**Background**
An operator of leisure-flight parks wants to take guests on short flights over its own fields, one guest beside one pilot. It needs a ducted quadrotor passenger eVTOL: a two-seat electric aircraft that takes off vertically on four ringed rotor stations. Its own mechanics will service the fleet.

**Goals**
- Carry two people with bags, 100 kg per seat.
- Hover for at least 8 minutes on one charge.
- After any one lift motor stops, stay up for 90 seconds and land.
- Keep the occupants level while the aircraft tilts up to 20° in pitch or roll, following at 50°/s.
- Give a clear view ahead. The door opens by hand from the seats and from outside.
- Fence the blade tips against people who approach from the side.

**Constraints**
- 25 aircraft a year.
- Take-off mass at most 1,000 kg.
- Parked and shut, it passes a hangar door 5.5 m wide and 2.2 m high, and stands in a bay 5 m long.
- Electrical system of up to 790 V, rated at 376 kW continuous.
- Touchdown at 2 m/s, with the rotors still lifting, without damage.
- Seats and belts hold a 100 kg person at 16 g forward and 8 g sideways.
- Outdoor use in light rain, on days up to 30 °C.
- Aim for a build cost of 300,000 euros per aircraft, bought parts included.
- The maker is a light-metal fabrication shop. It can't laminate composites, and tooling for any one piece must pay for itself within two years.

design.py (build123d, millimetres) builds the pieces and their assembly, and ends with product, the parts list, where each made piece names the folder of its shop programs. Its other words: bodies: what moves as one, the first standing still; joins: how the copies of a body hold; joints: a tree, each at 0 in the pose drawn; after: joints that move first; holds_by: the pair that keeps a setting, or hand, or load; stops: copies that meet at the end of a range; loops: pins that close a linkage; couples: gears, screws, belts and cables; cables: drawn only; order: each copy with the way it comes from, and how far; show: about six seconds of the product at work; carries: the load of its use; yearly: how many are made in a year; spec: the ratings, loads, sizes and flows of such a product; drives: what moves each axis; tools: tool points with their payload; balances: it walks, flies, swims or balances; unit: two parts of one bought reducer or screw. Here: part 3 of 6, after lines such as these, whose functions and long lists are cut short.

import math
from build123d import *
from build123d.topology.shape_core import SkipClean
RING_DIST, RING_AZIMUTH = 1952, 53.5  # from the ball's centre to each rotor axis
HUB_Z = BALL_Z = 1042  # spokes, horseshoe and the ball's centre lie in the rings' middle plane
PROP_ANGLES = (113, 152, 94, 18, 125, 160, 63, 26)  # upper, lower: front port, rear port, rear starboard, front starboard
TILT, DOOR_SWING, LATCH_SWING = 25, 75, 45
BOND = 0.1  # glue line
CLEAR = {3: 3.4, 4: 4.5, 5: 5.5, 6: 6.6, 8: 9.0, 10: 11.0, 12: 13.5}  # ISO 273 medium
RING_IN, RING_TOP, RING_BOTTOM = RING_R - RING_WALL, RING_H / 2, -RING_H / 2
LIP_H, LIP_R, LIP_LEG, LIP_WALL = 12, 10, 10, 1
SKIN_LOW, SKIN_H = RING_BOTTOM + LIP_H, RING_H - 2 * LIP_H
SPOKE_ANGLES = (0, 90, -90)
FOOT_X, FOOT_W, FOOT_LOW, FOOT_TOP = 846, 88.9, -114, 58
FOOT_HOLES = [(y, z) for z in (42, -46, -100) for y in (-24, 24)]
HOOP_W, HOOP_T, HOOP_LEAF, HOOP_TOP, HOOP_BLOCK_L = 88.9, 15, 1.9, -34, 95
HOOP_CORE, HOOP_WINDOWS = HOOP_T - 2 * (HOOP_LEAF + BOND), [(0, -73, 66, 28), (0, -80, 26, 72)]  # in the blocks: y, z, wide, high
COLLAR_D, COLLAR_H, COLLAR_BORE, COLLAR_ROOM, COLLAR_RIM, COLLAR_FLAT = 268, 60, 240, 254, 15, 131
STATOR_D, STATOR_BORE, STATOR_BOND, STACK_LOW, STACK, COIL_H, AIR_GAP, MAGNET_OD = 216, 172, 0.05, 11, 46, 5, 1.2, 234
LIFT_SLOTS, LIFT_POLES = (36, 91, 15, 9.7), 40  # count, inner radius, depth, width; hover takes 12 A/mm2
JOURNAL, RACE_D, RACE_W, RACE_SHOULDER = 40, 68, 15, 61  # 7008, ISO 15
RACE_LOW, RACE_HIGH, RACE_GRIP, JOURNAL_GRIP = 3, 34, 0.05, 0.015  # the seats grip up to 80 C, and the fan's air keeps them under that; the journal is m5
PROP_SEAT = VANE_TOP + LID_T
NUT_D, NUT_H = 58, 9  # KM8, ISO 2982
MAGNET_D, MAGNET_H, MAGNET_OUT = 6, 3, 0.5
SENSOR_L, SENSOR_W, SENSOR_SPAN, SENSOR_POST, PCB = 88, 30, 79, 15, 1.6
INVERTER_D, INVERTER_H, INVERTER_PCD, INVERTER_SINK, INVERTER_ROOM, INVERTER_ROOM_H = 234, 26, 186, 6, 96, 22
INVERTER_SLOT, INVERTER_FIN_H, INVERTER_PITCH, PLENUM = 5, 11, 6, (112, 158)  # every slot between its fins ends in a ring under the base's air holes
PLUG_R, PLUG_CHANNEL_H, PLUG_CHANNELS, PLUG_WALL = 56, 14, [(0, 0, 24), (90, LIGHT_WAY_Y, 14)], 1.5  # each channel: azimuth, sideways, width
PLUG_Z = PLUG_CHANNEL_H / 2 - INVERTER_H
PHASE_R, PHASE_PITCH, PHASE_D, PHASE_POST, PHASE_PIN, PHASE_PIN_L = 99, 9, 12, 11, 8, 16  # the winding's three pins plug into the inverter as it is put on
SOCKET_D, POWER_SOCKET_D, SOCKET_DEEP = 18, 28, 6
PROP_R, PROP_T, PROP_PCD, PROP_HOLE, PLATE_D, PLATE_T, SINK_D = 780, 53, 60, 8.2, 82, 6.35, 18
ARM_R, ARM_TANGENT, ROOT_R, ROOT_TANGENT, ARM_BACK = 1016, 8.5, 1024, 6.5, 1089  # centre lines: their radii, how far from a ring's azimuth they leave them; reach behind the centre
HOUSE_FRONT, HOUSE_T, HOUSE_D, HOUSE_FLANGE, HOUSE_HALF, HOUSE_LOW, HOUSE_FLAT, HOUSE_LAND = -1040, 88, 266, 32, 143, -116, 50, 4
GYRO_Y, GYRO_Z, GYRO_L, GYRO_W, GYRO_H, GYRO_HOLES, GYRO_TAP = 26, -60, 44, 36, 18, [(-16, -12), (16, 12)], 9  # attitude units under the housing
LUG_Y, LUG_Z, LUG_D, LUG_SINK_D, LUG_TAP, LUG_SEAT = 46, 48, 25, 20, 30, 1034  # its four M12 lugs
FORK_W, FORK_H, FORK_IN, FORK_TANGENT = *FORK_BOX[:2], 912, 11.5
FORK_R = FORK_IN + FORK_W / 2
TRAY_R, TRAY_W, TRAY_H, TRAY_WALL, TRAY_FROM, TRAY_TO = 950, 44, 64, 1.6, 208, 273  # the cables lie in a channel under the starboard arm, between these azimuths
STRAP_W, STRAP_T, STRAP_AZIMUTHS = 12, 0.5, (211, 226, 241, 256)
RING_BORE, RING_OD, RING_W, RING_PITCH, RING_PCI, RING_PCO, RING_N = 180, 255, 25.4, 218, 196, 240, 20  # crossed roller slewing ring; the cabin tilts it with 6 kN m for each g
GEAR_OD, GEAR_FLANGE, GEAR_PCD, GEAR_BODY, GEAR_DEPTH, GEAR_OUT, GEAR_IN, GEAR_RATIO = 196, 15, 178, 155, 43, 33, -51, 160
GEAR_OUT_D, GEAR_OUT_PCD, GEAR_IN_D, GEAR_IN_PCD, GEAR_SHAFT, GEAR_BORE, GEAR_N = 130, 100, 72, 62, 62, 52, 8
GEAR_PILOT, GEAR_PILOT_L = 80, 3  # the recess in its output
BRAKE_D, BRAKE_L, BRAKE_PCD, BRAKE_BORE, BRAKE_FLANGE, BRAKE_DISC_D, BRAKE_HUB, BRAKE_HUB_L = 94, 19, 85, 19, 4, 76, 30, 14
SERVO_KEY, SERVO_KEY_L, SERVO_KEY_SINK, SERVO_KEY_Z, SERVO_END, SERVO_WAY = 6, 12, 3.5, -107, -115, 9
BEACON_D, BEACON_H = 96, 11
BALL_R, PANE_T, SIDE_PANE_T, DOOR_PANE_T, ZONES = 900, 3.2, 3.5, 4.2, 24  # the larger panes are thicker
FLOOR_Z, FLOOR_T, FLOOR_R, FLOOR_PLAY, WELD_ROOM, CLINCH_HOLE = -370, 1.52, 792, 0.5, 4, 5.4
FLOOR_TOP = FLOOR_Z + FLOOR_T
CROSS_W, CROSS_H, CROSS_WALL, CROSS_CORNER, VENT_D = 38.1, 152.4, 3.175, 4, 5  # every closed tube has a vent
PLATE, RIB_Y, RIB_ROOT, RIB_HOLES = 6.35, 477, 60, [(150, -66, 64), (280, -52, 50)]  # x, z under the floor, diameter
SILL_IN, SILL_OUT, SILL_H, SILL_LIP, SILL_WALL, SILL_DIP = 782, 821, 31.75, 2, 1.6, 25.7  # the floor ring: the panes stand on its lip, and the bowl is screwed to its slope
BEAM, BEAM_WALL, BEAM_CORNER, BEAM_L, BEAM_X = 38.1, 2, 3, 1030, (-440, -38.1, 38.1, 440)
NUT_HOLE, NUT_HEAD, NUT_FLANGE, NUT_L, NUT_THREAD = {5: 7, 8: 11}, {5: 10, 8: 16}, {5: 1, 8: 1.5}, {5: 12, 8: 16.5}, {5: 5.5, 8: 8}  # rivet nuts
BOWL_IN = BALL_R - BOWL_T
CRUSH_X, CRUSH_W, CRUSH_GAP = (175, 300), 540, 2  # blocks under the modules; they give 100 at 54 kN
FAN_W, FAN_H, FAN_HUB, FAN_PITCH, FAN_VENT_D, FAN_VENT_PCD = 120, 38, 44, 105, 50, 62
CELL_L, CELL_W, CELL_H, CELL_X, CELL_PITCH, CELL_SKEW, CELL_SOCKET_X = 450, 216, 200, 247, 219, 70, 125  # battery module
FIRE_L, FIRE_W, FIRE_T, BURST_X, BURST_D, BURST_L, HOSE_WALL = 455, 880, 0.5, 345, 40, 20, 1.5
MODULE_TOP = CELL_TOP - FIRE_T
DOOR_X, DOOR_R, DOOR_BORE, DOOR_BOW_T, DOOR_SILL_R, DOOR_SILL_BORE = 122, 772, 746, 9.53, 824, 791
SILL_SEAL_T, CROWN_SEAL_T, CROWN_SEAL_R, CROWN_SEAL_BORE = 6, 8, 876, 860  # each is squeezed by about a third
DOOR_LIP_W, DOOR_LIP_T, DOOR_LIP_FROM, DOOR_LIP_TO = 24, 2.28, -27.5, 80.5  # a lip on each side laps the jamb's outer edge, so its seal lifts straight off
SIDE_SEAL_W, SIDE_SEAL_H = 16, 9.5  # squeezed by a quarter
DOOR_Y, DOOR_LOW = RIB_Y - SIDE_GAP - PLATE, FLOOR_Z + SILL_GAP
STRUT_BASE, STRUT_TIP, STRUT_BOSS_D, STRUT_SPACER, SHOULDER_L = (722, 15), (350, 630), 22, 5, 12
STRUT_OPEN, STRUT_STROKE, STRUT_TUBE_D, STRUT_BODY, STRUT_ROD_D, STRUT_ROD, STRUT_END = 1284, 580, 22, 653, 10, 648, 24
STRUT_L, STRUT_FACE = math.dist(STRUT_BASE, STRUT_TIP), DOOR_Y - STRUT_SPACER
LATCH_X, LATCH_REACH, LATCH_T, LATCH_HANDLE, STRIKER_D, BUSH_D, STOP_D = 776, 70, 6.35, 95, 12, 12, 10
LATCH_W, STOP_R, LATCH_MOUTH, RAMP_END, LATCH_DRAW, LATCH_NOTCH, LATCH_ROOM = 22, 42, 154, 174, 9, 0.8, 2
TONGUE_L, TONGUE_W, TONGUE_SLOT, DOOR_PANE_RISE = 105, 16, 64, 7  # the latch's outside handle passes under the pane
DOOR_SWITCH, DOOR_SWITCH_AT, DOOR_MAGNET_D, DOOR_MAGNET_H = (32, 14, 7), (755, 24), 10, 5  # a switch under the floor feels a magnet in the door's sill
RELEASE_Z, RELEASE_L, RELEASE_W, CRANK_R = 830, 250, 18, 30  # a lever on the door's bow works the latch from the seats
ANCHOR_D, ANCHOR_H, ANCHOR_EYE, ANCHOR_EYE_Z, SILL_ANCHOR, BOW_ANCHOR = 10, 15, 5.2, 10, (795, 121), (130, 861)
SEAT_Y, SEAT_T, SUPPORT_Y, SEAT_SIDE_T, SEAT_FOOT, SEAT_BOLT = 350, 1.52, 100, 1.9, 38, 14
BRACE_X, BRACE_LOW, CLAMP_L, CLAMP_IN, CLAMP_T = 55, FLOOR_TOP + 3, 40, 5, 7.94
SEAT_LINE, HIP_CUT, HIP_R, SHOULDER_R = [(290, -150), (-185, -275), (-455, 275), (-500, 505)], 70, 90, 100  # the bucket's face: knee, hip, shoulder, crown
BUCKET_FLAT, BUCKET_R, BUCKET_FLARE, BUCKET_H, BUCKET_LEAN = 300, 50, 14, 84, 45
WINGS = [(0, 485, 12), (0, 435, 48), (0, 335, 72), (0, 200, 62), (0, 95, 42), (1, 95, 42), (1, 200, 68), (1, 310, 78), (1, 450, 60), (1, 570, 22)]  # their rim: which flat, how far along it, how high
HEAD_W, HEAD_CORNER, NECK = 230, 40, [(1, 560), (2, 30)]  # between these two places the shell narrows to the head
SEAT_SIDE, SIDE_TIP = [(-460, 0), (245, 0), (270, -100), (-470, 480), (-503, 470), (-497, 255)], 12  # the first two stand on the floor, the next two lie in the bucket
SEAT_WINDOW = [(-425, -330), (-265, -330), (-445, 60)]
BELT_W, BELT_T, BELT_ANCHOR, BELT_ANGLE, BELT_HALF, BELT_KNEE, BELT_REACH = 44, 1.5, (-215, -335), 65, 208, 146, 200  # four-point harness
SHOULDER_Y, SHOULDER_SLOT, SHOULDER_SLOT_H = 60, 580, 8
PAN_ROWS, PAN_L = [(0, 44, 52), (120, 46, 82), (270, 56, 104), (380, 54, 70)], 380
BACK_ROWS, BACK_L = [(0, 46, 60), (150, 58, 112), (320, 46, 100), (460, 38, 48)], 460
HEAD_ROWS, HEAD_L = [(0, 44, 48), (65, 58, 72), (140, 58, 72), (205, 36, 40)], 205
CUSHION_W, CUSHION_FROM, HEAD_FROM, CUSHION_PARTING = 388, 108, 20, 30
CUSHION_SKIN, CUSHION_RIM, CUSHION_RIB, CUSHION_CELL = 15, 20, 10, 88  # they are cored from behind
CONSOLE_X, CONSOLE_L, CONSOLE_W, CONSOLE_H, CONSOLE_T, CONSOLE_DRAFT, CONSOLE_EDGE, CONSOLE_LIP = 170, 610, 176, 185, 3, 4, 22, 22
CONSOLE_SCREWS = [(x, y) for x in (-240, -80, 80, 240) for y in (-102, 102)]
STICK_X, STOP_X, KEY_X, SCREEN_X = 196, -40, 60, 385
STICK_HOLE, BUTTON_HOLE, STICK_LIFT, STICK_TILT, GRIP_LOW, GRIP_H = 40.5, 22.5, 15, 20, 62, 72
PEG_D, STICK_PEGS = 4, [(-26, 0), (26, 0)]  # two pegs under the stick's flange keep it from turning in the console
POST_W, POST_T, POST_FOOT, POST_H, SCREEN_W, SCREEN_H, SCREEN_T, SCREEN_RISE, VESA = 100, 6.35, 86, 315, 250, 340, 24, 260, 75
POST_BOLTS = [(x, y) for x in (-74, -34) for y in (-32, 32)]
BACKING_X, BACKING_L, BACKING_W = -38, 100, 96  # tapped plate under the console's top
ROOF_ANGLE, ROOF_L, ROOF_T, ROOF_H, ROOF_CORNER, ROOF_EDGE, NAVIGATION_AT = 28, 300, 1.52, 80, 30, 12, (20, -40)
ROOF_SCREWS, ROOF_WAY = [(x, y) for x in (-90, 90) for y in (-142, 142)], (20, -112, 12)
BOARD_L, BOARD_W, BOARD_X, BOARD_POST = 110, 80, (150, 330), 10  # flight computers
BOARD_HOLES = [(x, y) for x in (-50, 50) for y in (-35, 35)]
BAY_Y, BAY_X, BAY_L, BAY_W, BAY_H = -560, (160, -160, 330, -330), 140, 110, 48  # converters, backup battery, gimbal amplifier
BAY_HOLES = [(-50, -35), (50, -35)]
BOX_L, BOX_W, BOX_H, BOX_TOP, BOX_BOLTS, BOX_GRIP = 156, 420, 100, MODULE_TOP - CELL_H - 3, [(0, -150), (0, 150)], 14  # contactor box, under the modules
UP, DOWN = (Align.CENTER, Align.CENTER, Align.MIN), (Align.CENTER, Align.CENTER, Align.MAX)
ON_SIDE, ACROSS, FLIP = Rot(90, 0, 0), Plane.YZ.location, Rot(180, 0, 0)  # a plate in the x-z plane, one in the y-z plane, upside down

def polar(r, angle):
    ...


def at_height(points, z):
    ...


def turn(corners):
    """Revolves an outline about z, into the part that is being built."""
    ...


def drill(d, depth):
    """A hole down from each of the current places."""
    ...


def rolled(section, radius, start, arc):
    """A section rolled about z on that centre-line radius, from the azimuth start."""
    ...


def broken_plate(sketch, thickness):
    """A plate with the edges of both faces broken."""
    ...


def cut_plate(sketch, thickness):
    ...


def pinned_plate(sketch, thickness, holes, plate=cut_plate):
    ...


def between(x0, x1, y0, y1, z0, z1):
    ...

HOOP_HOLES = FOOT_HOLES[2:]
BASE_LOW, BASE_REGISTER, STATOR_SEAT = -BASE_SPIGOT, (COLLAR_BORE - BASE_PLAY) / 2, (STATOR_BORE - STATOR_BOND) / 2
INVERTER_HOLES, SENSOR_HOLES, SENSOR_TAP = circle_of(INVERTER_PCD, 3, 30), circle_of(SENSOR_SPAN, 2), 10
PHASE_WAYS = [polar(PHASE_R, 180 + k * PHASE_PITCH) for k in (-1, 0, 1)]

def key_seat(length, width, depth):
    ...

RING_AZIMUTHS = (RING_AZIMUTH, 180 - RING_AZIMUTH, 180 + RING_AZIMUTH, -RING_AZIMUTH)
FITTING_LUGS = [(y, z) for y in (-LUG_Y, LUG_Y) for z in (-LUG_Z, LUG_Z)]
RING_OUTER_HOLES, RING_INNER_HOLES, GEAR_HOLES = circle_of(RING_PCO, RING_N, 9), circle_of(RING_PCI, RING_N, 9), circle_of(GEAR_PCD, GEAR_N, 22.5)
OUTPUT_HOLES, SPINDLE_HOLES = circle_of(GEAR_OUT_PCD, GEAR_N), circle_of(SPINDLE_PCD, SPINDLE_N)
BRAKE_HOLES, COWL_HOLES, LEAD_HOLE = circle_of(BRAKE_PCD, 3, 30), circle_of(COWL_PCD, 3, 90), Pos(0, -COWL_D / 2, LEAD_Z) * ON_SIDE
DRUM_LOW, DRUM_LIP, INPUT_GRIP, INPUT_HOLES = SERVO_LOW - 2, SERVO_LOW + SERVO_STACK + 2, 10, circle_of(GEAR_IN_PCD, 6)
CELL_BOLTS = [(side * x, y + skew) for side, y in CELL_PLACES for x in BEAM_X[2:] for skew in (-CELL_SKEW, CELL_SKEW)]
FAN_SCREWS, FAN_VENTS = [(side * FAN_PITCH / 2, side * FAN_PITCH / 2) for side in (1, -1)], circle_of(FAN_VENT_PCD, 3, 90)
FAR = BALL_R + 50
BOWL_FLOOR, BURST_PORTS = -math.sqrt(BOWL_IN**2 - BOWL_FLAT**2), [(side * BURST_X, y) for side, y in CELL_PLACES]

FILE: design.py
def crescent(outer, inner):
    with BuildSketch() as part:
        Circle(outer)
        Circle(inner, mode=Mode.SUBTRACT)
        Rectangle(2 * BALL_R, 2 * DOOR_Y, align=(Align.MIN, Align.CENTER), mode=Mode.INTERSECT)
    return part.sketch


# The latch's handle points to port when shut, and meets a screw's head when open.
STOP_AT = Vector(LATCH_X, 0) + Vector(*polar(STOP_R, 90 + LATCH_SWING + math.degrees(math.asin((LATCH_W + STOP_D) / 2 / STOP_R))))


def door_sill_sketch():
    with BuildSketch() as sill:
        add(crescent(DOOR_SILL_R, DOOR_SILL_BORE))
        with Locations((LATCH_X - 6, 6)):
            RectangleRounded(84, 60, 12)
    return sill.sketch


def make_door_sill():
    return pinned_plate(door_sill_sketch(), PLATE, [(LATCH_X, 0, 6), (STOP_AT.X, STOP_AT.Y, 6), (*SILL_ANCHOR, 6), (*DOOR_SWITCH_AT, DOOR_MAGNET_D + BOND)], broken_plate)


def sill_seal_sketch():
    return crescent(SILL_OUT - 4, FLOOR_R + 5)


def make_sill_seal():
    return cut_plate(sill_seal_sketch(), SILL_SEAL_T)


LATCH_CRANK, RELEASE_CRANK = polar(CRANK_R, -LATCH_SWING / 2), polar(CRANK_R, 90 - LATCH_SWING / 2)  # the two ends of the push-pull cable


def latch_sketch():
    """A hook whose throat runs round the pivot and ends on the striker; the ramp at its mouth draws the door onto its seals, which then press the striker into a notch."""
    with BuildSketch() as latch:
        SlotCenterPoint((0, LATCH_HANDLE / 2), (0, 0), LATCH_W)
        SlotCenterPoint(polar(TONGUE_L / 2, -LATCH_SWING / 2), (0, 0), TONGUE_W)
        with BuildSketch(mode=Mode.ADD):
            Circle(LATCH_REACH + 20)
            Polygon((8, 0), polar(STOP_R + 10, LATCH_MOUTH + 12), polar(STOP_R + 14, LATCH_MOUTH), polar(2 * LATCH_REACH, LATCH_MOUTH), polar(2 * LATCH_REACH, 200), (0, -8), align=None, mode=Mode.INTERSECT)
        outer, inner, end = LATCH_REACH + STRIKER_D / 2, LATCH_REACH - STRIKER_D / 2 - LATCH_ROOM, -STRIKER_D / 2
        with BuildSketch(mode=Mode.SUBTRACT) as throat:
            Polygon(polar(outer + LATCH_DRAW, LATCH_MOUTH - 4), polar(outer + 0.1, RAMP_END), (-outer - LATCH_NOTCH, 2), (-outer - LATCH_NOTCH, end), (-inner, end), polar(inner, RAMP_END),
                    polar(inner, LATCH_MOUTH + 8), polar(inner, LATCH_MOUTH - 4), align=None)
            fillet(throat.vertices().group_by(Axis.Y)[0], 3)
        Circle(BUSH_D / 2 + 0.125, mode=Mode.SUBTRACT)
    return latch.sketch


def make_door_latch():
    return pinned_plate(latch_sketch(), LATCH_T, [(0, LATCH_HANDLE, 6), (*LATCH_CRANK, 6)])


def release_sketch():
    """Hangs from the door's bow between the sitters, 700 from their shoulders."""
    with BuildSketch() as lever:
        Circle(LATCH_W / 2)
        for end in ((0, -RELEASE_L), RELEASE_CRANK):
            SlotCenterPoint((end[0] / 2, end[1] / 2), (0, 0), RELEASE_W)
        Circle(BUSH_D / 2 + 0.125, mode=Mode.SUBTRACT)
    return lever.sketch


def make_release_lever():
    return pinned_plate(release_sketch(), LATCH_T, [(0, -RELEASE_L, 6), (*RELEASE_CRANK, 6)])


BUSH_L, BUSH_FLANGE = LATCH_T + 0.6, 3
BUSH = [(CLEAR[6] / 2, 0), (BUSH_D / 2, 0, 0.3), (BUSH_D / 2, BUSH_L), (BUSH_D / 2 + 6, BUSH_L), (BUSH_D / 2 + 6, BUSH_L + BUSH_FLANGE, 0.5), (CLEAR[6] / 2, BUSH_L + BUSH_FLANGE)]


def make_latch_bush():
    with BuildPart() as bush:
        turn(BUSH)
    return bush.part


BOSS_L = RIB_Y - STRUT_FACE
STRUT_BOSS = [(0, 0), (STRUT_BOSS_D / 2, 0, 0.5), (STRUT_BOSS_D / 2, BOSS_L, 0.5), (0, BOSS_L)]


def make_strut_boss():
    with BuildPart() as boss:
        turn(STRUT_BOSS)
        with Locations((0, 0, BOSS_L)):
            drill(6, BOSS_L)
    return boss.part


# ================================================================ seats, console, overhead box
def folded(line, thickness, radius, width):
    """A strip folded along the points (x, z), which lie on one of its faces; the metal lies to the right of their way."""
    points = [Vector(*p) for p in line]
    ways = [(b - a).normalized() for a, b in zip(points, points[1:])]
    normals = [Vector(w.Y, -w.X) for w in ways]
    inner = [points[0] + normals[0] * thickness] + [p + (m + n) * (thickness / (1 + m.dot(n))) for p, m, n in zip(points[1:], normals, normals[1:])] + [points[-1] + normals[-1] * thickness]
    with BuildPart() as strip:
        with BuildSketch(Plane.XZ) as section:
            Polygon(*[(p.X, p.Y) for p in points + inner[::-1]], align=None)
            for k in range(1, len(points) - 1):
                left = ways[k - 1].cross(ways[k]).Z > 0
                for corner, r in ((points[k], radius + thickness * (not left)), (inner[k], radius + thickness * left)):
                    fillet(section.vertices().sort_by_distance(corner)[0], r)
        extrude(amount=width / 2, both=True)
    return strip.part


def along_seat(k):
    """The place on the face of the bucket's k-th flat: x runs away from the hip, z toward the sitter."""
    a, b = (Vector(x, 0, z) for x, z in (SEAT_LINE[max(k, 1)], SEAT_LINE[k + 1 if k else 0]))
    way = (b - a).normalized()
    return Plane(a, way, Vector(-way.Z, 0, way.X) * (-1 if k else 1)).location


def seat_point(k, along, high=0, frame=Location()):
    return (frame.inverse() * along_seat(k) * Pos(along, 0, high)).position


PAN_END, CROWN_END = math.dist(*SEAT_LINE[:2]), math.dist(*SEAT_LINE[2:])
BUCKET = Pos(seat_point(0, 0)) * Rot(0, BUCKET_LEAN, 0)  # the shell's own frame: it is drawn along z


def seat_path(longer=0):
    """The middle of the bucket's face, drawn in its side view."""
    corners = [seat_point(*at) for at in ((0, PAN_END + longer), (0, HIP_CUT), (1, HIP_CUT), (2, 0), (2, CROWN_END + longer))]
    with BuildLine() as path:
        Polyline(*[(p.X, p.Z) for p in corners])
        for p, radius in zip(corners[1:], (HIP_R, HIP_R, SHOULDER_R)):
            fillet(path.vertices().sort_by_distance((p.X, p.Z))[0], radius)
    return path.wire()


def seat_room(out):
    """Side view of what lies before the bucket's face, grown by out."""
    path = seat_path(FAR)
    with BuildSketch() as room:
        make_face([*path.edges(), Edge.make_line(path @ 0, path @ 1)])
        offset(amount=out)
    return room.sketch


def bucket_section(out):
    """What the bucket holds (out = 0), or that with its wall; y = 0 is the face."""
    lean = math.tan(math.radians(BUCKET_FLARE))
    half = BUCKET_FLAT / 2 + (BUCKET_R + out) * math.tan(math.radians(45 - BUCKET_FLARE / 2))
    with BuildSketch() as section:
        Polygon((-half, -out), (half, -out), *[(side * (half + (BUCKET_H + out) * lean), BUCKET_H) for side in (1, -1)], align=None)
        fillet(section.vertices().group_by(Axis.Y)[0], BUCKET_R + out)
    return section.sketch


def bucket(section, longer):
    """That section along the seat, in the shell's own frame."""
    with BuildPart() as body:
        sweep(along_seat(0) * Pos(PAN_END + longer, 0) * ACROSS * section, ON_SIDE * seat_path(longer))
    return BUCKET.inverse() * body.part


SLOT_X, SLOT_L = seat_point(1, SHOULDER_SLOT, 0, BUCKET).X, BELT_W + SHOULDER_SLOT_H + 2


def shoulder_slots():
    with BuildSketch() as slots:
        with Locations((SLOT_X, SHOULDER_Y), (SLOT_X, -SHOULDER_Y)):
            SlotOverall(SLOT_L, SHOULDER_SLOT_H, rotation=90)
    return slots.sketch


def make_seat_shell():
    rim = [seat_point(*at, BUCKET) for at in WINGS]
    rest = [seat_point(*at, BUCKET) for at in ((2, CROWN_END, WINGS[0][2]), (2, CROWN_END, -HIP_CUT), (1, -HIP_CUT, -HIP_CUT), (0, PAN_END, -HIP_CUT), (0, PAN_END, 0))]
    shoulder, neck, crown = (seat_point(*at, 0, BUCKET).X for at in (*NECK, (2, CROWN_END - 2)))
    with BuildPart() as shell:
        add(bucket(bucket_section(SEAT_T) - bucket_section(0), HIP_CUT))
        with BuildSketch(Plane.XZ):
            with BuildLine():
                Spline(*[(p.X, p.Z) for p in rim])
                Polyline(*[(p.X, p.Z) for p in (rim[-1], *rest, rim[0])])
            make_face()
        extrude(amount=BUCKET_FLAT, both=True, mode=Mode.INTERSECT)
        with BuildSketch() as plan:
            half = [(FAR, BUCKET_FLAT / 2 + BUCKET_R + 15), (shoulder, BUCKET_FLAT / 2 + BUCKET_R + 15), (neck, HEAD_W / 2), (crown, HEAD_W / 2)]
            Polygon(*half, *[(x, -y) for x, y in reversed(half)], align=None)
            fillet(plan.vertices().filter_by_position(Axis.X, crown - 1, neck + 1), HEAD_CORNER)
            add(shoulder_slots(), mode=Mode.SUBTRACT)
        extrude(amount=FAR, both=True, mode=Mode.INTERSECT)
    return shell.part


def seat_brace_sketch():
    """Stands between the two sides, from the front bolts up to the shell."""
    (x0, z0), (x1, z1) = SEAT_LINE[:2]
    with BuildSketch() as brace:
        with Locations((0, BRACE_LOW)):
            Rectangle(2 * SUPPORT_Y, z1 + ((BRACE_X - x1) * (z0 - z1) - SEAT_T * PAN_END) / (x0 - x1) - BRACE_LOW, align=(Align.CENTER, Align.MIN))
    return brace.sketch


def make_seat_brace():
    return cut_plate(seat_brace_sketch(), SEAT_T)


def foot_block_sketch():
    """It lies against the bend of the side's foot; the origin is its bolt."""
    with BuildSketch() as block:
        with Locations((0, CLAMP_IN - SEAT_BOLT)):
            RectangleRounded(CLAMP_L, SEAT_FOOT - CLAMP_IN, 3, align=(Align.CENTER, Align.MIN))
    return block.sketch


def make_foot_block():
    return pinned_plate(foot_block_sketch(), CLAMP_T, [(0, 0, CLEAR[8])])


SEAT_FLOOR, SIDE_BEND = FLOOR_TOP, 3
SIDE_START = SEAT_FLOOR + SEAT_SIDE_T + SIDE_BEND  # where the side leaves the bend of its foot


def seat_side_sketch():
    with BuildSketch() as side:
        Polygon(*[(x, z or SIDE_START) for x, z in SEAT_SIDE], align=None)
        fillet([v for v in side.vertices() if v.Y > SIDE_START + 1], SIDE_TIP)
        add(seat_room(SEAT_T + BOND), mode=Mode.SUBTRACT)
        with BuildSketch(mode=Mode.SUBTRACT) as opening:
            Polygon(*SEAT_WINDOW, align=None)
            fillet(opening.vertices(), 14)
        with Locations(BELT_ANCHOR):
            Circle(NUT_HOLE[8] / 2, mode=Mode.SUBTRACT)
    return side.sketch


def make_left_seat_side():
    """y = 0 is its inner face; the foot points away from the seat's middle."""
    x0, x1 = SEAT_SIDE[0][0], SEAT_SIDE[1][0]
    with BuildPart() as side:
        extrude(Plane.XZ * seat_side_sketch(), SEAT_SIDE_T, dir=(0, 1, 0))
        add(Pos((x0 + x1) / 2, 0, 0) * Rot(0, 0, 90) * folded([(SEAT_FOOT, SEAT_FLOOR), (0, SEAT_FLOOR), (0, SIDE_START + 0.5)], SEAT_SIDE_T, SIDE_BEND, x1 - x0))
        with Locations(*[(x, SEAT_BOLT, SEAT_FLOOR + SEAT_SIDE_T) for x in BEAM_X[::2]]):
            drill(CLEAR[8], SEAT_SIDE_T)
    return side.part


def make_right_seat_side():
    with BuildPart() as side:
        add(mirror(make_left_seat_side(), Plane.XZ, mode=Mode.PRIVATE))
    return side.part

def cushion(rows, length, width):
    """Its back lies in the bucket; it is dished between two bolsters in front, with drafted sides."""
    sections = []
    for x, middle, bolster in [(-10, *rows[0][1:]), *rows[1:-1], (length + 10, *rows[-1][1:])]:
        face = [Vector(x, u * width / 2, middle + rise * (bolster - middle)) for u, rise in ((-1.02, 0.55), (-0.84, 1), (-0.6, 0.45), (-0.3, 0.04), (0, 0), (0.3, 0.04), (0.6, 0.45), (0.84, 1), (1.02, 0.55))]
        back = Wire.make_polygon([face[-1], (x, face[-1].Y, -5), (x, face[0].Y, -5), face[0]], close=False)
        sections.append(Wire([Edge.make_spline(face, parameters=[p.Y for p in face]), *back.edges()]))
    form, counts = Solid.make_loft(sections), [round((size - 2 * CUSHION_RIM) / CUSHION_CELL) for size in (length, width)]
    pitches = [(size - 2 * CUSHION_RIM + CUSHION_RIB) / count for size, count in zip((length, width), counts)]
    with BuildPart() as pad:
        with BuildSketch(Plane.XY.offset(CUSHION_PARTING)) as plan:
            RectangleRounded(length, width, 45, align=(Align.MIN, Align.CENTER))
        extrude(amount=-2 * CUSHION_PARTING, taper=7)
        extrude(Plane.YZ * bucket_section(0), 2 * length, both=True, mode=Mode.INTERSECT)
        extrude(plan.sketch, 110, taper=7)
        add(form, mode=Mode.INTERSECT)
        with BuildPart(mode=Mode.SUBTRACT):
            with BuildSketch():
                with Locations((length / 2, 0)), GridLocations(*pitches, *counts):
                    RectangleRounded(*[pitch - CUSHION_RIB for pitch in pitches], 16)
            extrude(amount=140, taper=3)
            add(Pos(0, 0, -CUSHION_SKIN) * form, mode=Mode.INTERSECT)
    return pad.part


def make_seat_cushion():
    return cushion(PAN_ROWS, PAN_L, CUSHION_W)


def make_back_cushion():
    return cushion(BACK_ROWS, BACK_L, CUSHION_W)


def make_head_cushion():
    return cushion(HEAD_ROWS, HEAD_L, HEAD_W)


def tub(length, width, corner, high, edge, out, margin):
    """A formed cover's tool (out = 0) or its outside (out = its wall), with a flange of that margin; without a corner its ends are round."""
    lean = math.tan(math.radians(CONSOLE_DRAFT))
    grow = out / math.cos(math.radians(CONSOLE_DRAFT)) - out * lean
    with BuildPart() as body:
        with BuildSketch(Plane.XY.offset(out)):
            if corner:
                RectangleRounded(length + 2 * grow, width + 2 * grow, corner + grow)
            else:
                SlotOverall(length + 2 * grow, width + 2 * grow)
        extrude(amount=high - CONSOLE_T, taper=CONSOLE_DRAFT)
        fillet(body.edges().group_by(Axis.Z)[-1], edge + out)
        with Locations((0, 0, out)):
            Box(length + 2 * margin, width + 2 * margin, 10, align=DOWN)
        foot = [e for e in body.edges().filter_by_position(Axis.Z, out - 0.01, out + 0.01) if abs(e.center().Y) < width / 2 + grow + 1 and abs(e.center().X) < length / 2 + grow + 1]
        fillet(foot, 3 * CONSOLE_T - out)
    return body.part


CONSOLE_TUB, ROOF_TUB = (CONSOLE_L, CONSOLE_W, 0, CONSOLE_H, CONSOLE_EDGE), (ROOF_L - 2 * CONSOLE_LIP, ROOF_L - 2 * CONSOLE_LIP, ROOF_CORNER, ROOF_H, ROOF_EDGE)
SCREEN_WAY = SCREEN_X + 23
CONSOLE_TOP_HOLES = [(STICK_X - CONSOLE_X, 0, STICK_HOLE), (STOP_X - CONSOLE_X, 0, BUTTON_HOLE), (KEY_X - CONSOLE_X, 0, BUTTON_HOLE), (SCREEN_WAY - CONSOLE_X, 0, 12)]
CONSOLE_TOP_HOLES += [(SCREEN_X - CONSOLE_X + x, y, CLEAR[5]) for x, y in POST_BOLTS] + [(STICK_X - CONSOLE_X + x, y, PEG_D + 0.1) for x, y in STICK_PEGS]


def make_console():
    with BuildPart() as console:
        add(tub(*CONSOLE_TUB, CONSOLE_T, CONSOLE_LIP))
        add(tub(*CONSOLE_TUB, 0, 2 * CONSOLE_LIP), mode=Mode.SUBTRACT)
        for x, y, d in CONSOLE_TOP_HOLES:
            with Locations((x, y, CONSOLE_H)):
                drill(d, 2 * CONSOLE_T)
        with Locations(*at_height(CONSOLE_SCREWS, CONSOLE_T)):
            drill(CLEAR[4], CONSOLE_T)
    return console.part


SCREEN_HOLES = [(y, SCREEN_RISE + z) for y in (-VESA / 2, VESA / 2) for z in (-VESA / 2, VESA / 2)]  # VESA 75
POST_LINE, POST_BEND = [(0, POST_H), (0, 0), (-POST_FOOT, 0)], 8


def make_display_post():
    with BuildPart() as post:
        add(folded(POST_LINE, POST_T, POST_BEND, POST_W))
        with Locations(*at_height(POST_BOLTS, POST_T)):
            drill(CLEAR[5], POST_T)
        with Locations(Plane.YZ):
            with Locations(*SCREEN_HOLES):
                drill(CLEAR[4], POST_T)
    return post.part


def backing_sketch():
    with BuildSketch() as plate:
        with Locations((BACKING_X, 0)):
            RectangleRounded(BACKING_L, BACKING_W, 8)
    return plate.sketch


def make_post_backing():
    return pinned_plate(backing_sketch(), PLATE, [(x, y, 5) for x, y in POST_BOLTS])


ROOF_HOLES = [(NAVIGATION_AT[0] + x, NAVIGATION_AT[1] + y) for x, y in BAY_HOLES]


def roof_sketch():
    with BuildSketch() as lid:
        RectangleRounded(ROOF_L, ROOF_L, 5)
        for x, y, d in [(*p, CLEAR[5]) for p in ROOF_HOLES] + [(*p, CLINCH_HOLE) for p in ROOF_SCREWS] + [ROOF_WAY]:
            with Locations((x, y)):
                Circle(d / 2, mode=Mode.SUBTRACT)
    return lid.sketch


def make_overhead_lid():
    return cut_plate(roof_sketch(), ROOF_T)


def make_overhead_box():
    with BuildPart() as box:
        add(tub(*ROOF_TUB, CONSOLE_T, CONSOLE_LIP))
        add(tub(*ROOF_TUB, 0, 2 * CONSOLE_LIP), mode=Mode.SUBTRACT)
        with Locations(*at_height(ROOF_SCREWS, CONSOLE_T)):
            drill(CLEAR[4], CONSOLE_T)
    return box.part


GRIP_D, GRIP_BALL, GRIP_BLEND = 26, 40, 15
GRIP_BORE, GRIP_DEEP, GRIP_PIN, GRIP_PIN_L = 10.1, 18, 3, 24  # a cross pin takes the yaw and the lift to the plunger
GRIP_PIN_AT = Pos(0, -GRIP_D / 2, GRIP_DEEP / 2) * ON_SIDE


def grip_section():
    with BuildSketch() as section:
        Rectangle(GRIP_D, GRIP_H - GRIP_BALL / 2, align=(Align.CENTER, Align.MIN))
        with Locations((0, GRIP_H - GRIP_BALL / 2)):
            Circle(GRIP_BALL / 2)
        split(bisect_by=Plane.YZ)
        foot, neck = [v for v in section.vertices().sort_by(Axis.Y) if abs(v.X - GRIP_D / 2) < 0.01]
        fillet(neck, GRIP_BLEND)
        chamfer(section.vertices().sort_by_distance(foot.center())[0], 1)
    return section.sketch


def make_stick_grip():
    with BuildPart() as grip:
        revolve(Plane.XZ * grip_section(), Axis.Z)
        with Locations(FLIP):
            drill(GRIP_BORE, GRIP_DEEP)
        with Locations(GRIP_PIN_AT):
            drill(GRIP_PIN, GRIP_D)
    return grip.part


def make_flight_computer():
    with BuildPart() as board:
        with BuildSketch():
            Rectangle(BOARD_L, BOARD_W)
            with Locations(*BOARD_HOLES):
                Circle(1.6, mode=Mode.SUBTRACT)
        extrude(amount=PCB)
    return board.part


# ================================================================ bought parts
HEADS = {3: (5.5, 2.5), 4: (7, 3), 5: (8.5, 4), 6: (10, 5), 8: (13, 6), 10: (16, 8), 12: (18, 10)}  # ISO 4762: head, key


def socket(key, top, depth):
    with BuildSketch(Plane.XY.offset(top)) as hexagon:
        RegularPolygon(key / 2, 6, major_radius=False)
    extrude(hexagon.sketch, -depth, mode=Mode.SUBTRACT)


def make_cap_screw(size, length):
    with BuildPart() as screw:
        Cylinder(HEADS[size][0] / 2, size, align=UP)
        Cylinder(size / 2, length, align=DOWN)
        socket(HEADS[size][1], size, 0.55 * size)
    return screw.part


def make_button_screw(size, length):
    with BuildPart() as screw:  # ISO 7380
        turn([(0, -length), (size / 2, -length), (size / 2, 0), (0.95 * size, 0), (0.95 * size, 0.08 * size), (0.76 * size, 0.36 * size), (0.38 * size, 0.55 * size), (0, 0.55 * size)])
        socket({4: 2.5, 5: 3, 6: 4}[size], 0.55 * size, 0.32 * size)
    return screw.part


def make_dowel(d, length):
    with BuildPart() as pin:  # ISO 2338
        turn([(0, 0), (d / 2, 0, d / 10), (d / 2, length, d / 10), (0, length)])
    return pin.part


def make_sunk_screw(size, length):
    with BuildPart() as screw:  # ISO 10642
        turn([(0, -length), (size / 2, -length), (size / 2, -0.62 * size), (1.12 * size, 0), (0, 0)])
        socket({8: 5, 10: 6}[size], 0, 0.43 * size)
    return screw.part


def make_shoulder_screw(d, length, size, thread, head, high):
    with BuildPart() as screw:  # ISO 7379
        turn([(0, -thread), (size / 2, -thread), (size / 2, 0), (d / 2, 0), (d / 2, length), (head / 2, length), (head / 2, length + high, 0.6), (0, length + high)])
        socket(d / 2, length + high, high / 2)
    return screw.part


def make_ring(inner, outer, high, low=0):
    with BuildPart() as ring:
        turn([(inner / 2, low), (outer / 2, low), (outer / 2, low + high), (inner / 2, low + high)])
    return ring.part


def make_hex_nut(size, flats, high):
    with BuildPart() as nut:
        with BuildSketch():
            RegularPolygon(flats / 2, 6, major_radius=False)
            Circle(size / 2, mode=Mode.SUBTRACT)
        extrude(amount=high)
    return nut.part


def make_rivet_nut(size):
    with BuildPart() as nut:  # z = 0 is the face of the tube
        r, head, flange, length, neck = NUT_HOLE[size] / 2, NUT_HEAD[size] / 2, NUT_FLANGE[size], NUT_L[size], NUT_THREAD[size] - NUT_L[size]
        turn([(size / 2, -length), (r, -length, 0.4), (r, 0), (head, 0), (head, flange), (size / 2 + 0.4, flange), (size / 2 + 0.4, neck), (size / 2, neck)])
    return nut.part


def make_clinch_nut():
    with BuildPart() as nut:
        turn([(2, -0.9), (2.7, -0.9), (2.7, 0), (3.95, 0), (3.95, 2), (2, 2)])
    return nut.part


def make_race(bore, outside, width, outer):
    """One ring of a sealed bearing; its balls or rollers are drawn as a ridge on the inner ring."""
    pitch, row, c = (bore + outside) / 4, (outside - bore) / 9, width / 2
    with BuildPart() as ring:
        if outer:
            turn([(pitch + 0.2, 0.4), (pitch + row, 0.4), (pitch + row, 0), (outside / 2, 0, 0.8), (outside / 2, width, 0.8), (pitch + row, width), (pitch + row, width - 0.4), (pitch + 0.2, width - 0.4),
                  (pitch + 0.2, c + row), (pitch + row + 0.2, c), (pitch + 0.2, c - row)])
        else:
            turn([(bore / 2, 0, 0.8), (pitch - row, 0), (pitch - row, 0.4), (pitch, 0.4), (pitch, c - row), (pitch + row, c), (pitch, c + row), (pitch, width - 0.4), (pitch - row, width - 0.4),
                  (pitch - row, width), (bore / 2, width, 0.8)])
    return ring.part


def make_roll_bearing(outer):
    p, h, c = RING_PITCH / 2, 5, RING_W / 2
    with BuildPart() as ring:
        if outer:
            turn([(p + 0.25, 0), (RING_OD / 2, 0, 1.4), (RING_OD / 2, RING_W, 1.4), (p + 0.25, RING_W), (p + 0.25, c + h), (p + 0.25 + h, c), (p + 0.25, c - h)])
            with Locations(*at_height(RING_OUTER_HOLES, RING_W)):
                drill(CLEAR[8], RING_W)
        else:
            turn([(RING_BORE / 2, 0, 1.4), (p - 0.25, 0), (p - 0.25, c - h), (p + h, c), (p - 0.25, c + h), (p - 0.25, RING_W), (RING_BORE / 2, RING_W, 1.4)])
            with Locations(*at_height(RING_INNER_HOLES, RING_W)):
                drill(8, RING_W)
    return ring.part


def make_stator_stack(bore, outside, low, stack, slots):
    count, inner, deep, wide = slots
    with BuildPart() as core:
        add(make_ring(bore, outside, stack, low))
        with Locations((0, 0, low)):
            with PolarLocations(inner + deep / 2, count):
                Box(deep, wide, stack, align=UP, mode=Mode.SUBTRACT)
    return core.part


def make_windings(low, stack, coil, slots):
    count, inner, deep, wide = slots
    with BuildPart() as coils:
        for z, way in ((low, -1), (low + stack, 1)):
            turn([(inner - 1, z), (inner + deep + 0.5, z), (inner + deep + 0.5, z + way * coil, 2), (inner - 1, z + way * coil, 2)])
        with Locations((0, 0, low)):
            with PolarLocations(inner + deep / 2, count):
                Box(deep, wide, stack, align=UP)
    return coils.part


def make_lift_winding():
    """Its phases end in three insulated pins."""
    with BuildPart() as winding:
        add(make_windings(STACK_LOW, STACK, COIL_H, LIFT_SLOTS))
        with Locations(*at_height(PHASE_WAYS, BASE_LOW + 0.5)):
            Cylinder(PHASE_POST / 2, STACK_LOW - BASE_LOW - COIL_H / 2, align=UP)
            Cylinder(PHASE_PIN / 2, PHASE_PIN_L, align=DOWN)
    return winding.part


def make_magnet_ring(gap, back, low, stack, poles):
    """Its magnets face the air gap; gap and back are its two diameters."""
    with BuildPart() as rotor:
        add(make_ring(*sorted((gap, back)), stack, low))
        with Locations((0, 0, low)):
            with PolarLocations(gap / 2, poles):
                Box(8, 2, stack, align=UP, mode=Mode.SUBTRACT)
    return rotor.part


def make_shaft_nut():
    with BuildPart() as nut:  # KM8
        turn([(JOURNAL / 2, 0), (NUT_D / 2, 0), (NUT_D / 2, NUT_H - 2.5), (24, NUT_H), (JOURNAL / 2, NUT_H)])
        with PolarLocations(NUT_D / 2, 4):
            Box(5, 6, NUT_H, align=UP, mode=Mode.SUBTRACT)
    return nut.part


def make_key(length, width, high):
    with BuildPart() as key:
        add(key_seat(length, width, high))
    return key.part


def make_magnet():
    with BuildPart() as magnet:
        Cylinder(MAGNET_D / 2, MAGNET_H, align=UP)
    return magnet.part


INVERTER_SLOTS = [a for a in range(INVERTER_PITCH // 2, 360, INVERTER_PITCH) if 9 < a < 351 and abs(a - 180) > 15 and INVERTER_PITCH < (a - 30) % 120 < 120 - INVERTER_PITCH]


def make_inverter():
    """z = 0 is the tip of its fins, on the motor's base; its gaskets there seal the room round the encoder board and the phases' pins. The fins are drawn coarser than they are"""
    with BuildPart() as case:
        turn([(0, -INVERTER_H), (INVERTER_D / 2, -INVERTER_H, 1), (INVERTER_D / 2, 0), (INVERTER_ROOM / 2, 0), (INVERTER_ROOM / 2, -INVERTER_ROOM_H), (0, -INVERTER_ROOM_H)])
        with Locations(*PHASE_WAYS):
            drill(PHASE_PIN, PHASE_PIN_L + 2)
        with BuildSketch():
            Circle(PLENUM[1] / 2)
            Circle(PLENUM[0] / 2, mode=Mode.SUBTRACT)
            with Locations(*[Rot(0, 0, a) * Pos(PLENUM[1] / 2 - 1, 0) for a in INVERTER_SLOTS]):
                Rectangle(INVERTER_D / 2, INVERTER_SLOT, align=(Align.MIN, Align.CENTER))
        extrude(amount=-INVERTER_FIN_H, mode=Mode.SUBTRACT)
        with Locations(*[Pos(x, y, -INVERTER_H) * FLIP for x, y in INVERTER_HOLES]):
            CounterBoreHole(CLEAR[4] / 2, 4, INVERTER_SINK)
        for azimuth, y, width in PLUG_CHANNELS:
            with Locations(Rot(0, 0, azimuth) * Pos(PLUG_R, y, PLUG_Z) * ACROSS):
                Box(width, PLUG_CHANNEL_H, INVERTER_D / 2, align=UP, mode=Mode.SUBTRACT)
                Box(width - 2 * PLUG_WALL, PLUG_CHANNEL_H - 2 * PLUG_WALL, SOCKET_DEEP, align=DOWN, mode=Mode.SUBTRACT)  # its socket
    return case.part


def make_reducer_housing():
    with BuildPart() as case:
        turn([(GEAR_SHAFT / 2 + 0.45, -GEAR_DEPTH), (GEAR_BODY / 2, -GEAR_DEPTH, 0.8), (GEAR_BODY / 2, 0), (GEAR_OD / 2, 0), (GEAR_OD / 2, GEAR_FLANGE), (GEAR_BODY / 2, GEAR_FLANGE), (GEAR_BODY / 2, GEAR_OUT - 1, 0.8),
              (GEAR_OUT_D / 2 + 0.45, GEAR_OUT - 1), (GEAR_OUT_D / 2 + 0.45, 2), (GEAR_SHAFT / 2 + 0.45, 2)])
        with Locations(*at_height(GEAR_HOLES, GEAR_FLANGE)):
            drill(CLEAR[8], GEAR_FLANGE)
    return case.part


def make_reducer_output():
    with BuildPart() as disc:
        turn([(GEAR_SHAFT / 2 + 0.45, 2.3), (GEAR_OUT_D / 2, 2.3), (GEAR_OUT_D / 2, GEAR_OUT, 0.5), (GEAR_PILOT / 2, GEAR_OUT, 0.5), (GEAR_PILOT / 2, GEAR_OUT - GEAR_PILOT_L - 1),
              (GEAR_SHAFT / 2 + 0.45, GEAR_OUT - GEAR_PILOT_L - 1)])
        with Locations(*at_height(OUTPUT_HOLES, GEAR_OUT)):
            drill(8, 15)
    return disc.part


def make_reducer_input():
    with BuildPart() as shaft:
        turn([(GEAR_BORE / 2, GEAR_IN), (GEAR_IN_D / 2, GEAR_IN, 0.6), (GEAR_IN_D / 2, -GEAR_DEPTH - 0.4), (GEAR_SHAFT / 2, -GEAR_DEPTH - 0.4), (GEAR_SHAFT / 2, GEAR_OUT - 2), (GEAR_BORE / 2, GEAR_OUT - 2)])
        with Locations(*[Pos(x, y, GEAR_IN) * FLIP for x, y in INPUT_HOLES]):
            drill(4, 7)
    return shaft.part


def make_brake_body():
    """z = 0 is its flange; the friction disc runs between flange and armature."""
    with BuildPart() as body:
        r, rim = BRAKE_HUB / 2 + 0.5, BRAKE_DISC_D / 2 + 0.5
        turn([(r, 0), (BRAKE_D / 2, 0), (BRAKE_D / 2, BRAKE_L, 1), (r, BRAKE_L), (r, 2 * BRAKE_FLANGE + 0.1), (rim, 2 * BRAKE_FLANGE + 0.1), (rim, BRAKE_FLANGE - 0.1), (r, BRAKE_FLANGE - 0.1)])
        with Locations(*[(x, -y, BRAKE_L) for x, y in BRAKE_HOLES]):
            drill(CLEAR[4], BRAKE_L)
    return body.part


def make_brake_disc():
    with BuildPart() as disc:
        turn([(BRAKE_BORE / 2, BRAKE_FLANGE), (BRAKE_DISC_D / 2, BRAKE_FLANGE), (BRAKE_DISC_D / 2, 2 * BRAKE_FLANGE), (BRAKE_HUB / 2, 2 * BRAKE_FLANGE),
              (BRAKE_HUB / 2, BRAKE_FLANGE + BRAKE_HUB_L), (BRAKE_BORE / 2, BRAKE_FLANGE + BRAKE_HUB_L)])
        Box(BRAKE_BORE / 2 + 2.8, SERVO_KEY, BRAKE_L, align=(Align.MIN, Align.CENTER, Align.MIN), mode=Mode.SUBTRACT)
    return disc.part


def make_beacon():
    with BuildPart() as lamp:
        turn([(0, 0), (BEACON_D / 2, 0), (BEACON_D / 2, BEACON_H, 5), (0, BEACON_H)])
    return lamp.part


def make_grommet(hole, wall):
    """z = 0 is the wall's underside."""
    r = hole / 2
    with BuildPart() as grommet:
        turn([(r - 2, -1.5, 0.5), (r + 2, -1.5, 1), (r + 2, 0), (r, 0), (r, wall), (r + 2, wall), (r + 2, wall + 1.5, 1), (r - 2, wall + 1.5, 0.5)])
    return grommet.part


def make_cased_unit(length, width, high, size, holes, sockets=()):
    """A sealed case that hangs from z = 0 by the threads in its lid; a socket is (place, diameter), and keyed."""
    with BuildPart() as case:
        with BuildSketch():
            RectangleRounded(length, width, 8)
        extrude(amount=-high)
        chamfer(case.edges().group_by(Axis.Z)[0], 4)
        for hole in holes:
            with Locations(hole):
                drill(size, 2.5 * size)
        for place, d in sockets:
            with Locations(place):
                drill(d, SOCKET_DEEP)
    return case.part


CELL_HOLES = [(x - CELL_X, y) for x in BEAM_X[2:] for y in (-CELL_SKEW, CELL_SKEW)]
CELL_SOCKET, BAY_SOCKETS = (CELL_SOCKET_X - CELL_X, 0), [(x, y) for x in (-45, 0, 45) for y in (-25, 25)]
# The contactor box's sockets: for the modules in its long sides, for the feeders in its starboard end, for the charge socket in its port end, and for thin leads underneath.
BOX_PITCH, BOX_ROWS, MODULE_ROW, MODULE_PLUGS = 34, (-40, -74), -55, (-176, -CELL_PITCH / 2, CELL_PITCH / 2, 176)
BOX_LINE = [BOX_PITCH * (k - 1.5) for k in range(4)]
BOX_POWER = [Pos(side * BOX_L / 2, y, MODULE_ROW) * Rot(0, side * 90, 0) for side in (1, -1) for y in MODULE_PLUGS]
BOX_POWER += [Pos(x, -BOX_W / 2, z) * ON_SIDE for x in BOX_LINE for z in BOX_ROWS] + [Pos(BOX_LINE[3], BOX_W / 2, MODULE_ROW) * Rot(-90, 0, 0)]
BOX_GRID = [(x, y) for y in (-186, -110, -76, -42, 42, 76) for x in BOX_LINE]


def make_battery_module():
    """If a cell runs away, its gas leaves by the burst port underneath."""
    with BuildPart() as module:
        add(make_cased_unit(CELL_L, CELL_W, CELL_H, 8, CELL_HOLES, [(Pos(*CELL_SOCKET, -CELL_H) * FLIP, POWER_SOCKET_D)]))
        with Locations((BURST_X - CELL_X, 0, -CELL_H)):
            Cylinder(BURST_D / 2, BURST_L, align=DOWN)
            Cylinder(BURST_D / 2 - 2, BURST_L, align=DOWN, mode=Mode.SUBTRACT)
    return module.part


def make_contactor_box():
    sockets = [(place, POWER_SOCKET_D) for place in BOX_POWER] + [(Pos(x, y, -BOX_H) * FLIP, SOCKET_D) for x, y in BOX_GRID]
    with BuildPart() as box:
        add(make_cased_unit(BOX_L, BOX_W, BOX_H, 0, [], sockets))
        with Locations(*[Pos(x, y, -BOX_H) * FLIP for x, y in BOX_BOLTS]):
            CounterBoreHole(CLEAR[6] / 2, 6, BOX_H - BOX_GRIP)
    return box.part


def make_bay_unit():
    return make_cased_unit(BAY_L, BAY_W, BAY_H, 5, BAY_HOLES, [(Pos(x, y, -BAY_H) * FLIP, SOCKET_D) for x, y in BAY_SOCKETS])


def make_navigation_unit():
    """Its one socket lies in the side that faces the lid's grommet."""
    return make_cased_unit(BAY_L, BAY_W, BAY_H, 5, BAY_HOLES, [(Pos(0, -BAY_W / 2, -BAY_H / 2) * ON_SIDE, SOCKET_D)])


def make_fire_sheet():
    with BuildPart() as sheet:
        with Locations((CROSS_W / 2 + 1, 0)):
            Box(FIRE_L, FIRE_W, FIRE_T, align=(Align.MIN, Align.CENTER, Align.MIN))
        with Locations(*[(x, y, FIRE_T) for x, y in CELL_BOLTS if x > 0]):
            drill(CLEAR[8], FIRE_T)
    return sheet.part


def trimmed_to_bowl(blank):
    with BuildPart() as part:
        add(blank)
        add(Rot(0, 0, 180) * Solid.make_sphere(BOWL_IN - BOND), mode=Mode.INTERSECT)
        split(bisect_by=Plane.XY.offset(BOWL_FLOOR + BOND))
    return part.part


def make_duct(bore, top, at):
    """From that height down to the bowl; it lies on the x axis, as far out as the point at."""
    return trimmed_to_bowl(Pos(math.hypot(*at), 0, -BALL_R) * make_ring(bore, bore + 2 * HOSE_WALL, BALL_R + top))


def make_crush_block():
    return trimmed_to_bowl(between(*CRUSH_X, -CRUSH_W / 2, CRUSH_W / 2, -BALL_R, MODULE_TOP - CELL_H - CRUSH_GAP))


def make_attitude_unit():
    with BuildPart() as case:
        with BuildSketch():
            RectangleRounded(GYRO_L, GYRO_W, 4)
        extrude(amount=GYRO_H)
        with Locations((0, 0, GYRO_H)):
            drill(SOCKET_D / 2, SOCKET_DEEP)
            with Locations(*GYRO_HOLES):
                drill(CLEAR[4], GYRO_H)
    return case.part


def make_fan():
    """z = 0 is the face that it blows out of, or draws in at. The impeller is drawn as one with the frame"""
    with BuildPart() as fan:
        with BuildSketch():
            RectangleRounded(FAN_W, FAN_W, 6)
            Circle(FAN_W / 2 - 2, mode=Mode.SUBTRACT)
            Circle(FAN_HUB / 2)
        extrude(amount=FAN_H)
        for k in range(7):
            with Locations(Rot(0, 0, 360 * k / 7) * Pos(0, 0, FAN_H / 2) * Rot(35, 0, 0)):
                Box(FAN_W / 2 - 1, 24, 1.5, align=(Align.MIN, Align.CENTER, Align.CENTER))
        with Locations(*[Pos(x, y) * FLIP for x, y in FAN_SCREWS]):
            drill(4, 10)
    return fan.part


def make_strap():
    """Drawn tight round the fork's arm and the cable channel."""
    arm, tray = [(FORK_R + side * FORK_W / 2, z) for side, z in ((1, -FORK_H / 2), (1, FORK_H / 2), (-1, FORK_H / 2), (-1, -FORK_H / 2))], -FORK_H / 2 - TRAY_H
    with BuildSketch() as section:
        inside = Polygon(*arm, (TRAY_R - TRAY_W / 2, tray), (TRAY_R + TRAY_W / 2, tray), align=None)
        offset(amount=STRAP_T)
        add(inside, mode=Mode.SUBTRACT)
    arc = math.degrees(STRAP_W / FORK_R)
    return rolled(section.sketch, 0, -arc / 2, arc)


def make_cable_anchor():
    """A post with an M6 stud, which grips the sheath or the core of a control cable in its eye."""
    with BuildPart() as post:
        turn([(0, -6), (3, -6), (3, 0), (ANCHOR_D / 2, 0), (ANCHOR_D / 2, ANCHOR_H, 1), (0, ANCHOR_H)])
        with Locations(Pos(ANCHOR_D / 2, 0, ANCHOR_EYE_Z) * ACROSS):
            drill(ANCHOR_EYE, ANCHOR_D)
    return post.part


BELT_PLANE = Plane((BELT_ANCHOR[0], 0, BELT_ANCHOR[1]), (0, 1, 0), (polar(1, BELT_ANGLE)[0], 0, polar(1, BELT_ANGLE)[1])).location
BELT_NUTS = [Pos(BELT_ANCHOR[0], side * (SUPPORT_Y + SEAT_SIDE_T), BELT_ANCHOR[1]) * Rot(-90 * side, 0, 0) for side in (1, -1)]
BELT_EYES = [nut * Pos(0, 0, NUT_FLANGE[8] + BELT_T) for nut in BELT_NUTS]


def make_harness():
    """Buckled, and lying on the empty seat; the lap belt ends in steel eyes, the shoulder straps in a steel keeper behind the shell."""
    eye, buckle = SUPPORT_Y + SEAT_SIDE_T + NUT_FLANGE[8] + BELT_T, BELT_PLANE * Pos(0, 0, BELT_REACH)
    lap = [(eye, -16), (eye, 16), (BELT_HALF, BELT_KNEE), (BELT_HALF, BELT_REACH)]
    strap = [seat_point(1, *at) for at in ((SHOULDER_SLOT + 1, -5), (SHOULDER_SLOT + 1, 46), (428, 60), (258, 72))] + [(buckle * Pos(0, 0, 2)).position]
    with BuildPart() as harness:
        add(BELT_PLANE * folded([(-x, z) for x, z in lap] + lap[::-1], BELT_T, 8, BELT_W))
        for y in (SHOULDER_Y, -SHOULDER_Y):
            add(Pos(0, y) * folded([(p.X, p.Z) for p in strap], BELT_T, 4, BELT_W))
        with Locations(along_seat(1) * Pos(SHOULDER_SLOT, 0, -SEAT_T - BOND)):
            Box(30, 2 * SHOULDER_Y + BELT_W + 8, 5, align=DOWN)
        with Locations(buckle * Pos(0, 0, -3)):
            Box(2 * SHOULDER_Y + BELT_W + 8, BELT_W + 8, 8, align=UP)
            Cylinder(32, 18, align=UP)
        with Locations(*[place * Pos(0, 0, BELT_T) for place in BELT_EYES]):
            drill(CLEAR[8], 3 * BELT_T)
    return harness.part


def make_display():
    """z = 0 is its back."""
    return make_cased_unit(SCREEN_W, SCREEN_H, SCREEN_T, 4, [(y, z - SCREEN_RISE) for y, z in SCREEN_HOLES])


def make_panel_part(head, thread, panel, deep):
    """A button, switch or socket in one hole: the outline of its head, then its threaded body."""
    with BuildPart() as part:
        turn([(0, -panel - deep), (thread / 2, -panel - deep), (thread / 2, 0), *head])
    return part.part


def make_stick_base():
    with BuildPart() as base:
        turn([(0, -70), (20, -70), (20, 0), (30, 0), (30, 5, 2), (15.2, 5), (15.2, -15.2), (0, -15.2)])
        with Locations(*STICK_PEGS):
            Cylinder(PEG_D / 2, CONSOLE_T - 0.3, align=DOWN)
    return base.part


def make_stick_lever():
    with BuildPart() as lever:
        Sphere(15)
        Cylinder(9, 42, align=UP)
        with Locations((0, 0, 42)):
            drill(10.1, 55)
    return lever.part


def make_stick_plunger():
    with BuildPart() as plunger:
        with Locations((0, 0, 3)):
            Cylinder(5, GRIP_LOW + GRIP_DEEP - 4, align=UP)
        with Locations(Pos(0, 0, GRIP_LOW) * GRIP_PIN_AT):
            drill(GRIP_PIN, GRIP_D)
    return plunger.part


def make_grip_pin():
    with BuildPart() as pin:  # ISO 8752
        turn([(GRIP_PIN / 2 - 0.6, -GRIP_PIN_L), (GRIP_PIN / 2, -GRIP_PIN_L, 0.4), (GRIP_PIN / 2, 0, 0.4), (GRIP_PIN / 2 - 0.6, 0)])
        Box(GRIP_PIN, 0.36, GRIP_PIN_L, align=(Align.MIN, Align.CENTER, Align.MAX), mode=Mode.SUBTRACT)
    return pin.part


def strut_eye(way):
    with BuildPart() as eye:
        Cylinder(8, 10)
        with Locations((way * STRUT_END / 2, 0, 0)):
            Box(STRUT_END, 12.8, 10)
        Hole(8.1 / 2)
    return eye.part


def make_strut_tube():
    with BuildPart() as tube:
        with Locations(Pos(-STRUT_END, 0, 0) * ACROSS):
            Cylinder(STRUT_TUBE_D / 2, STRUT_BODY, align=DOWN)
            with Locations((0, 0, -6)):
                drill(STRUT_ROD_D + 0.2, STRUT_BODY)
        add(strut_eye(-1))
    return tube.part


def make_strut_rod():
    with BuildPart() as rod:
        with Locations(Pos(STRUT_END, 0, 0) * ACROSS):
            Cylinder(STRUT_ROD_D / 2, STRUT_ROD, align=UP)
        add(strut_eye(1))
    return rod.part


def make_circlip(groove, wide, thick, gap):
    with BuildPart() as clip:
        add(make_ring(groove, groove + 2 * wide, thick))
        Box(gap, groove + wide, 2 * thick, align=(Align.CENTER, Align.MAX, Align.MIN), mode=Mode.SUBTRACT)
    return clip.part


def make_side_seal():
    """Its hollow is not drawn"""
    with BuildSketch() as section:
        Rectangle(SIDE_SEAL_H, SIDE_SEAL_W, align=(Align.MAX, Align.MIN))
        fillet(section.vertices().group_by(Axis.X)[0], SIDE_SEAL_W / 4)
    return rolled(section.sketch, DOOR_R, DOOR_LIP_FROM, DOOR_LIP_TO - DOOR_LIP_FROM)


def make_latch_knob():
    with BuildPart() as knob:  # DIN 319 with a stud
        with Locations((0, 0, 10)):
            Sphere(12.5)
        split(bisect_by=Plane.XY)
        Cylinder(3, LATCH_T - 0.3, align=DOWN)
    return knob.part


def make_door_switch():
    """z = 0 is the floor's underside."""
    with BuildPart() as switch:
        Box(*DOOR_SWITCH, align=DOWN)
    return switch.part


def make_door_magnet():
    with BuildPart() as magnet:
        Cylinder(DOOR_MAGNET_D / 2, DOOR_MAGNET_H, align=UP)
    return magnet.part


# ================================================================ places
def on(places, *parts):
    """Each of the parts, a place or a point, on each of the places."""
    return [place * (part if isinstance(part, Location) else Pos(*part)) for place in places for part in parts]


def under(points, z):
    """Places for screws that go in from below."""
    return [Pos(x, y, z) * FLIP for x, y in points]


CENTRE = Pos(0, 0, BALL_Z)
TO_PORT = Rot(-90, 0, 0)  # z along +y
INWARD = Rot(0, -90, 0)  # z along -x

# guard rings and lift motors: front port, rear port, rear starboard, front starboard; the upper motor first
RINGS = [Pos(*polar(RING_DIST, a), HUB_Z) * Rot(0, 0, a + 180) for a in RING_AZIMUTHS]
SPOKES = on(RINGS, *[Rot(0, 0, a) for a in SPOKE_ANGLES])
SIDE_SPOKES = on(RINGS, *[Rot(0, 0, a) for a in SPOKE_ANGLES[1:]])
LIPS = on(RINGS, Pos(0, 0, SKIN_LOW) * FLIP, (0, 0, RING_TOP - LIP_H))
FOOT_SCREWS = on(RINGS, *[Rot(0, 0, a) * Pos(FOOT_X, y, z) * INWARD for a in SPOKE_ANGLES for y, z in FOOT_HOLES if a == 0 or (y, z) not in HOOP_HOLES])

HOOP_SCREWS = on(SIDE_SPOKES, *[Pos(FOOT_X - HOOP_T, y, z) * INWARD for y, z in HOOP_HOLES])
HOOP_BLOCKS = on(SIDE_SPOKES, Pos(FOOT_X - (HOOP_T + HOOP_CORE) / 2, 0, 0) * ACROSS)
MOTORS = on(RINGS, (0, 0, COLLAR_H / 2), FLIP * Pos(0, 0, COLLAR_H / 2))
ROTORS = [motor * Rot(0, 0, (-1) ** m * (PROP_ANGLES[m] - RING_AZIMUTHS[m // 2] - 180)) for m, motor in enumerate(MOTORS)]
PROPS = [rotor * Pos(0, 0, PROP_SEAT + PROP_T / 2) * Rot(180 * (m % 2), 0, 0) for m, rotor in enumerate(ROTORS)]
LEFT_HANDED, RIGHT_HANDED = (1, 2, 5, 6), (0, 3, 4, 7)  # neighbours and partners turn against each other
RACES = on(MOTORS, (0, 0, RACE_LOW), (0, 0, RACE_HIGH))
SENSOR_Z = BASE_LOW - SENSOR_POST - PCB

# horseshoe and fork
FITTINGS = [CENTRE * Rot(0, 0, a) * Rot(180 * (k > 1), 0, 0) for k, a in enumerate(RING_AZIMUTHS)]
LUGS = on(FITTINGS, *[Pos(LUG_SEAT, y, z) * INWARD for y, z in FITTING_LUGS])
HALVES = on([CENTRE], FLIP, Rot(0, 0, 0))  # port, starboard
ROOTS_AT = on(HALVES, Pos(-ARM_BACK, -HOUSE_HALF) * Rot(0, 0, 180))
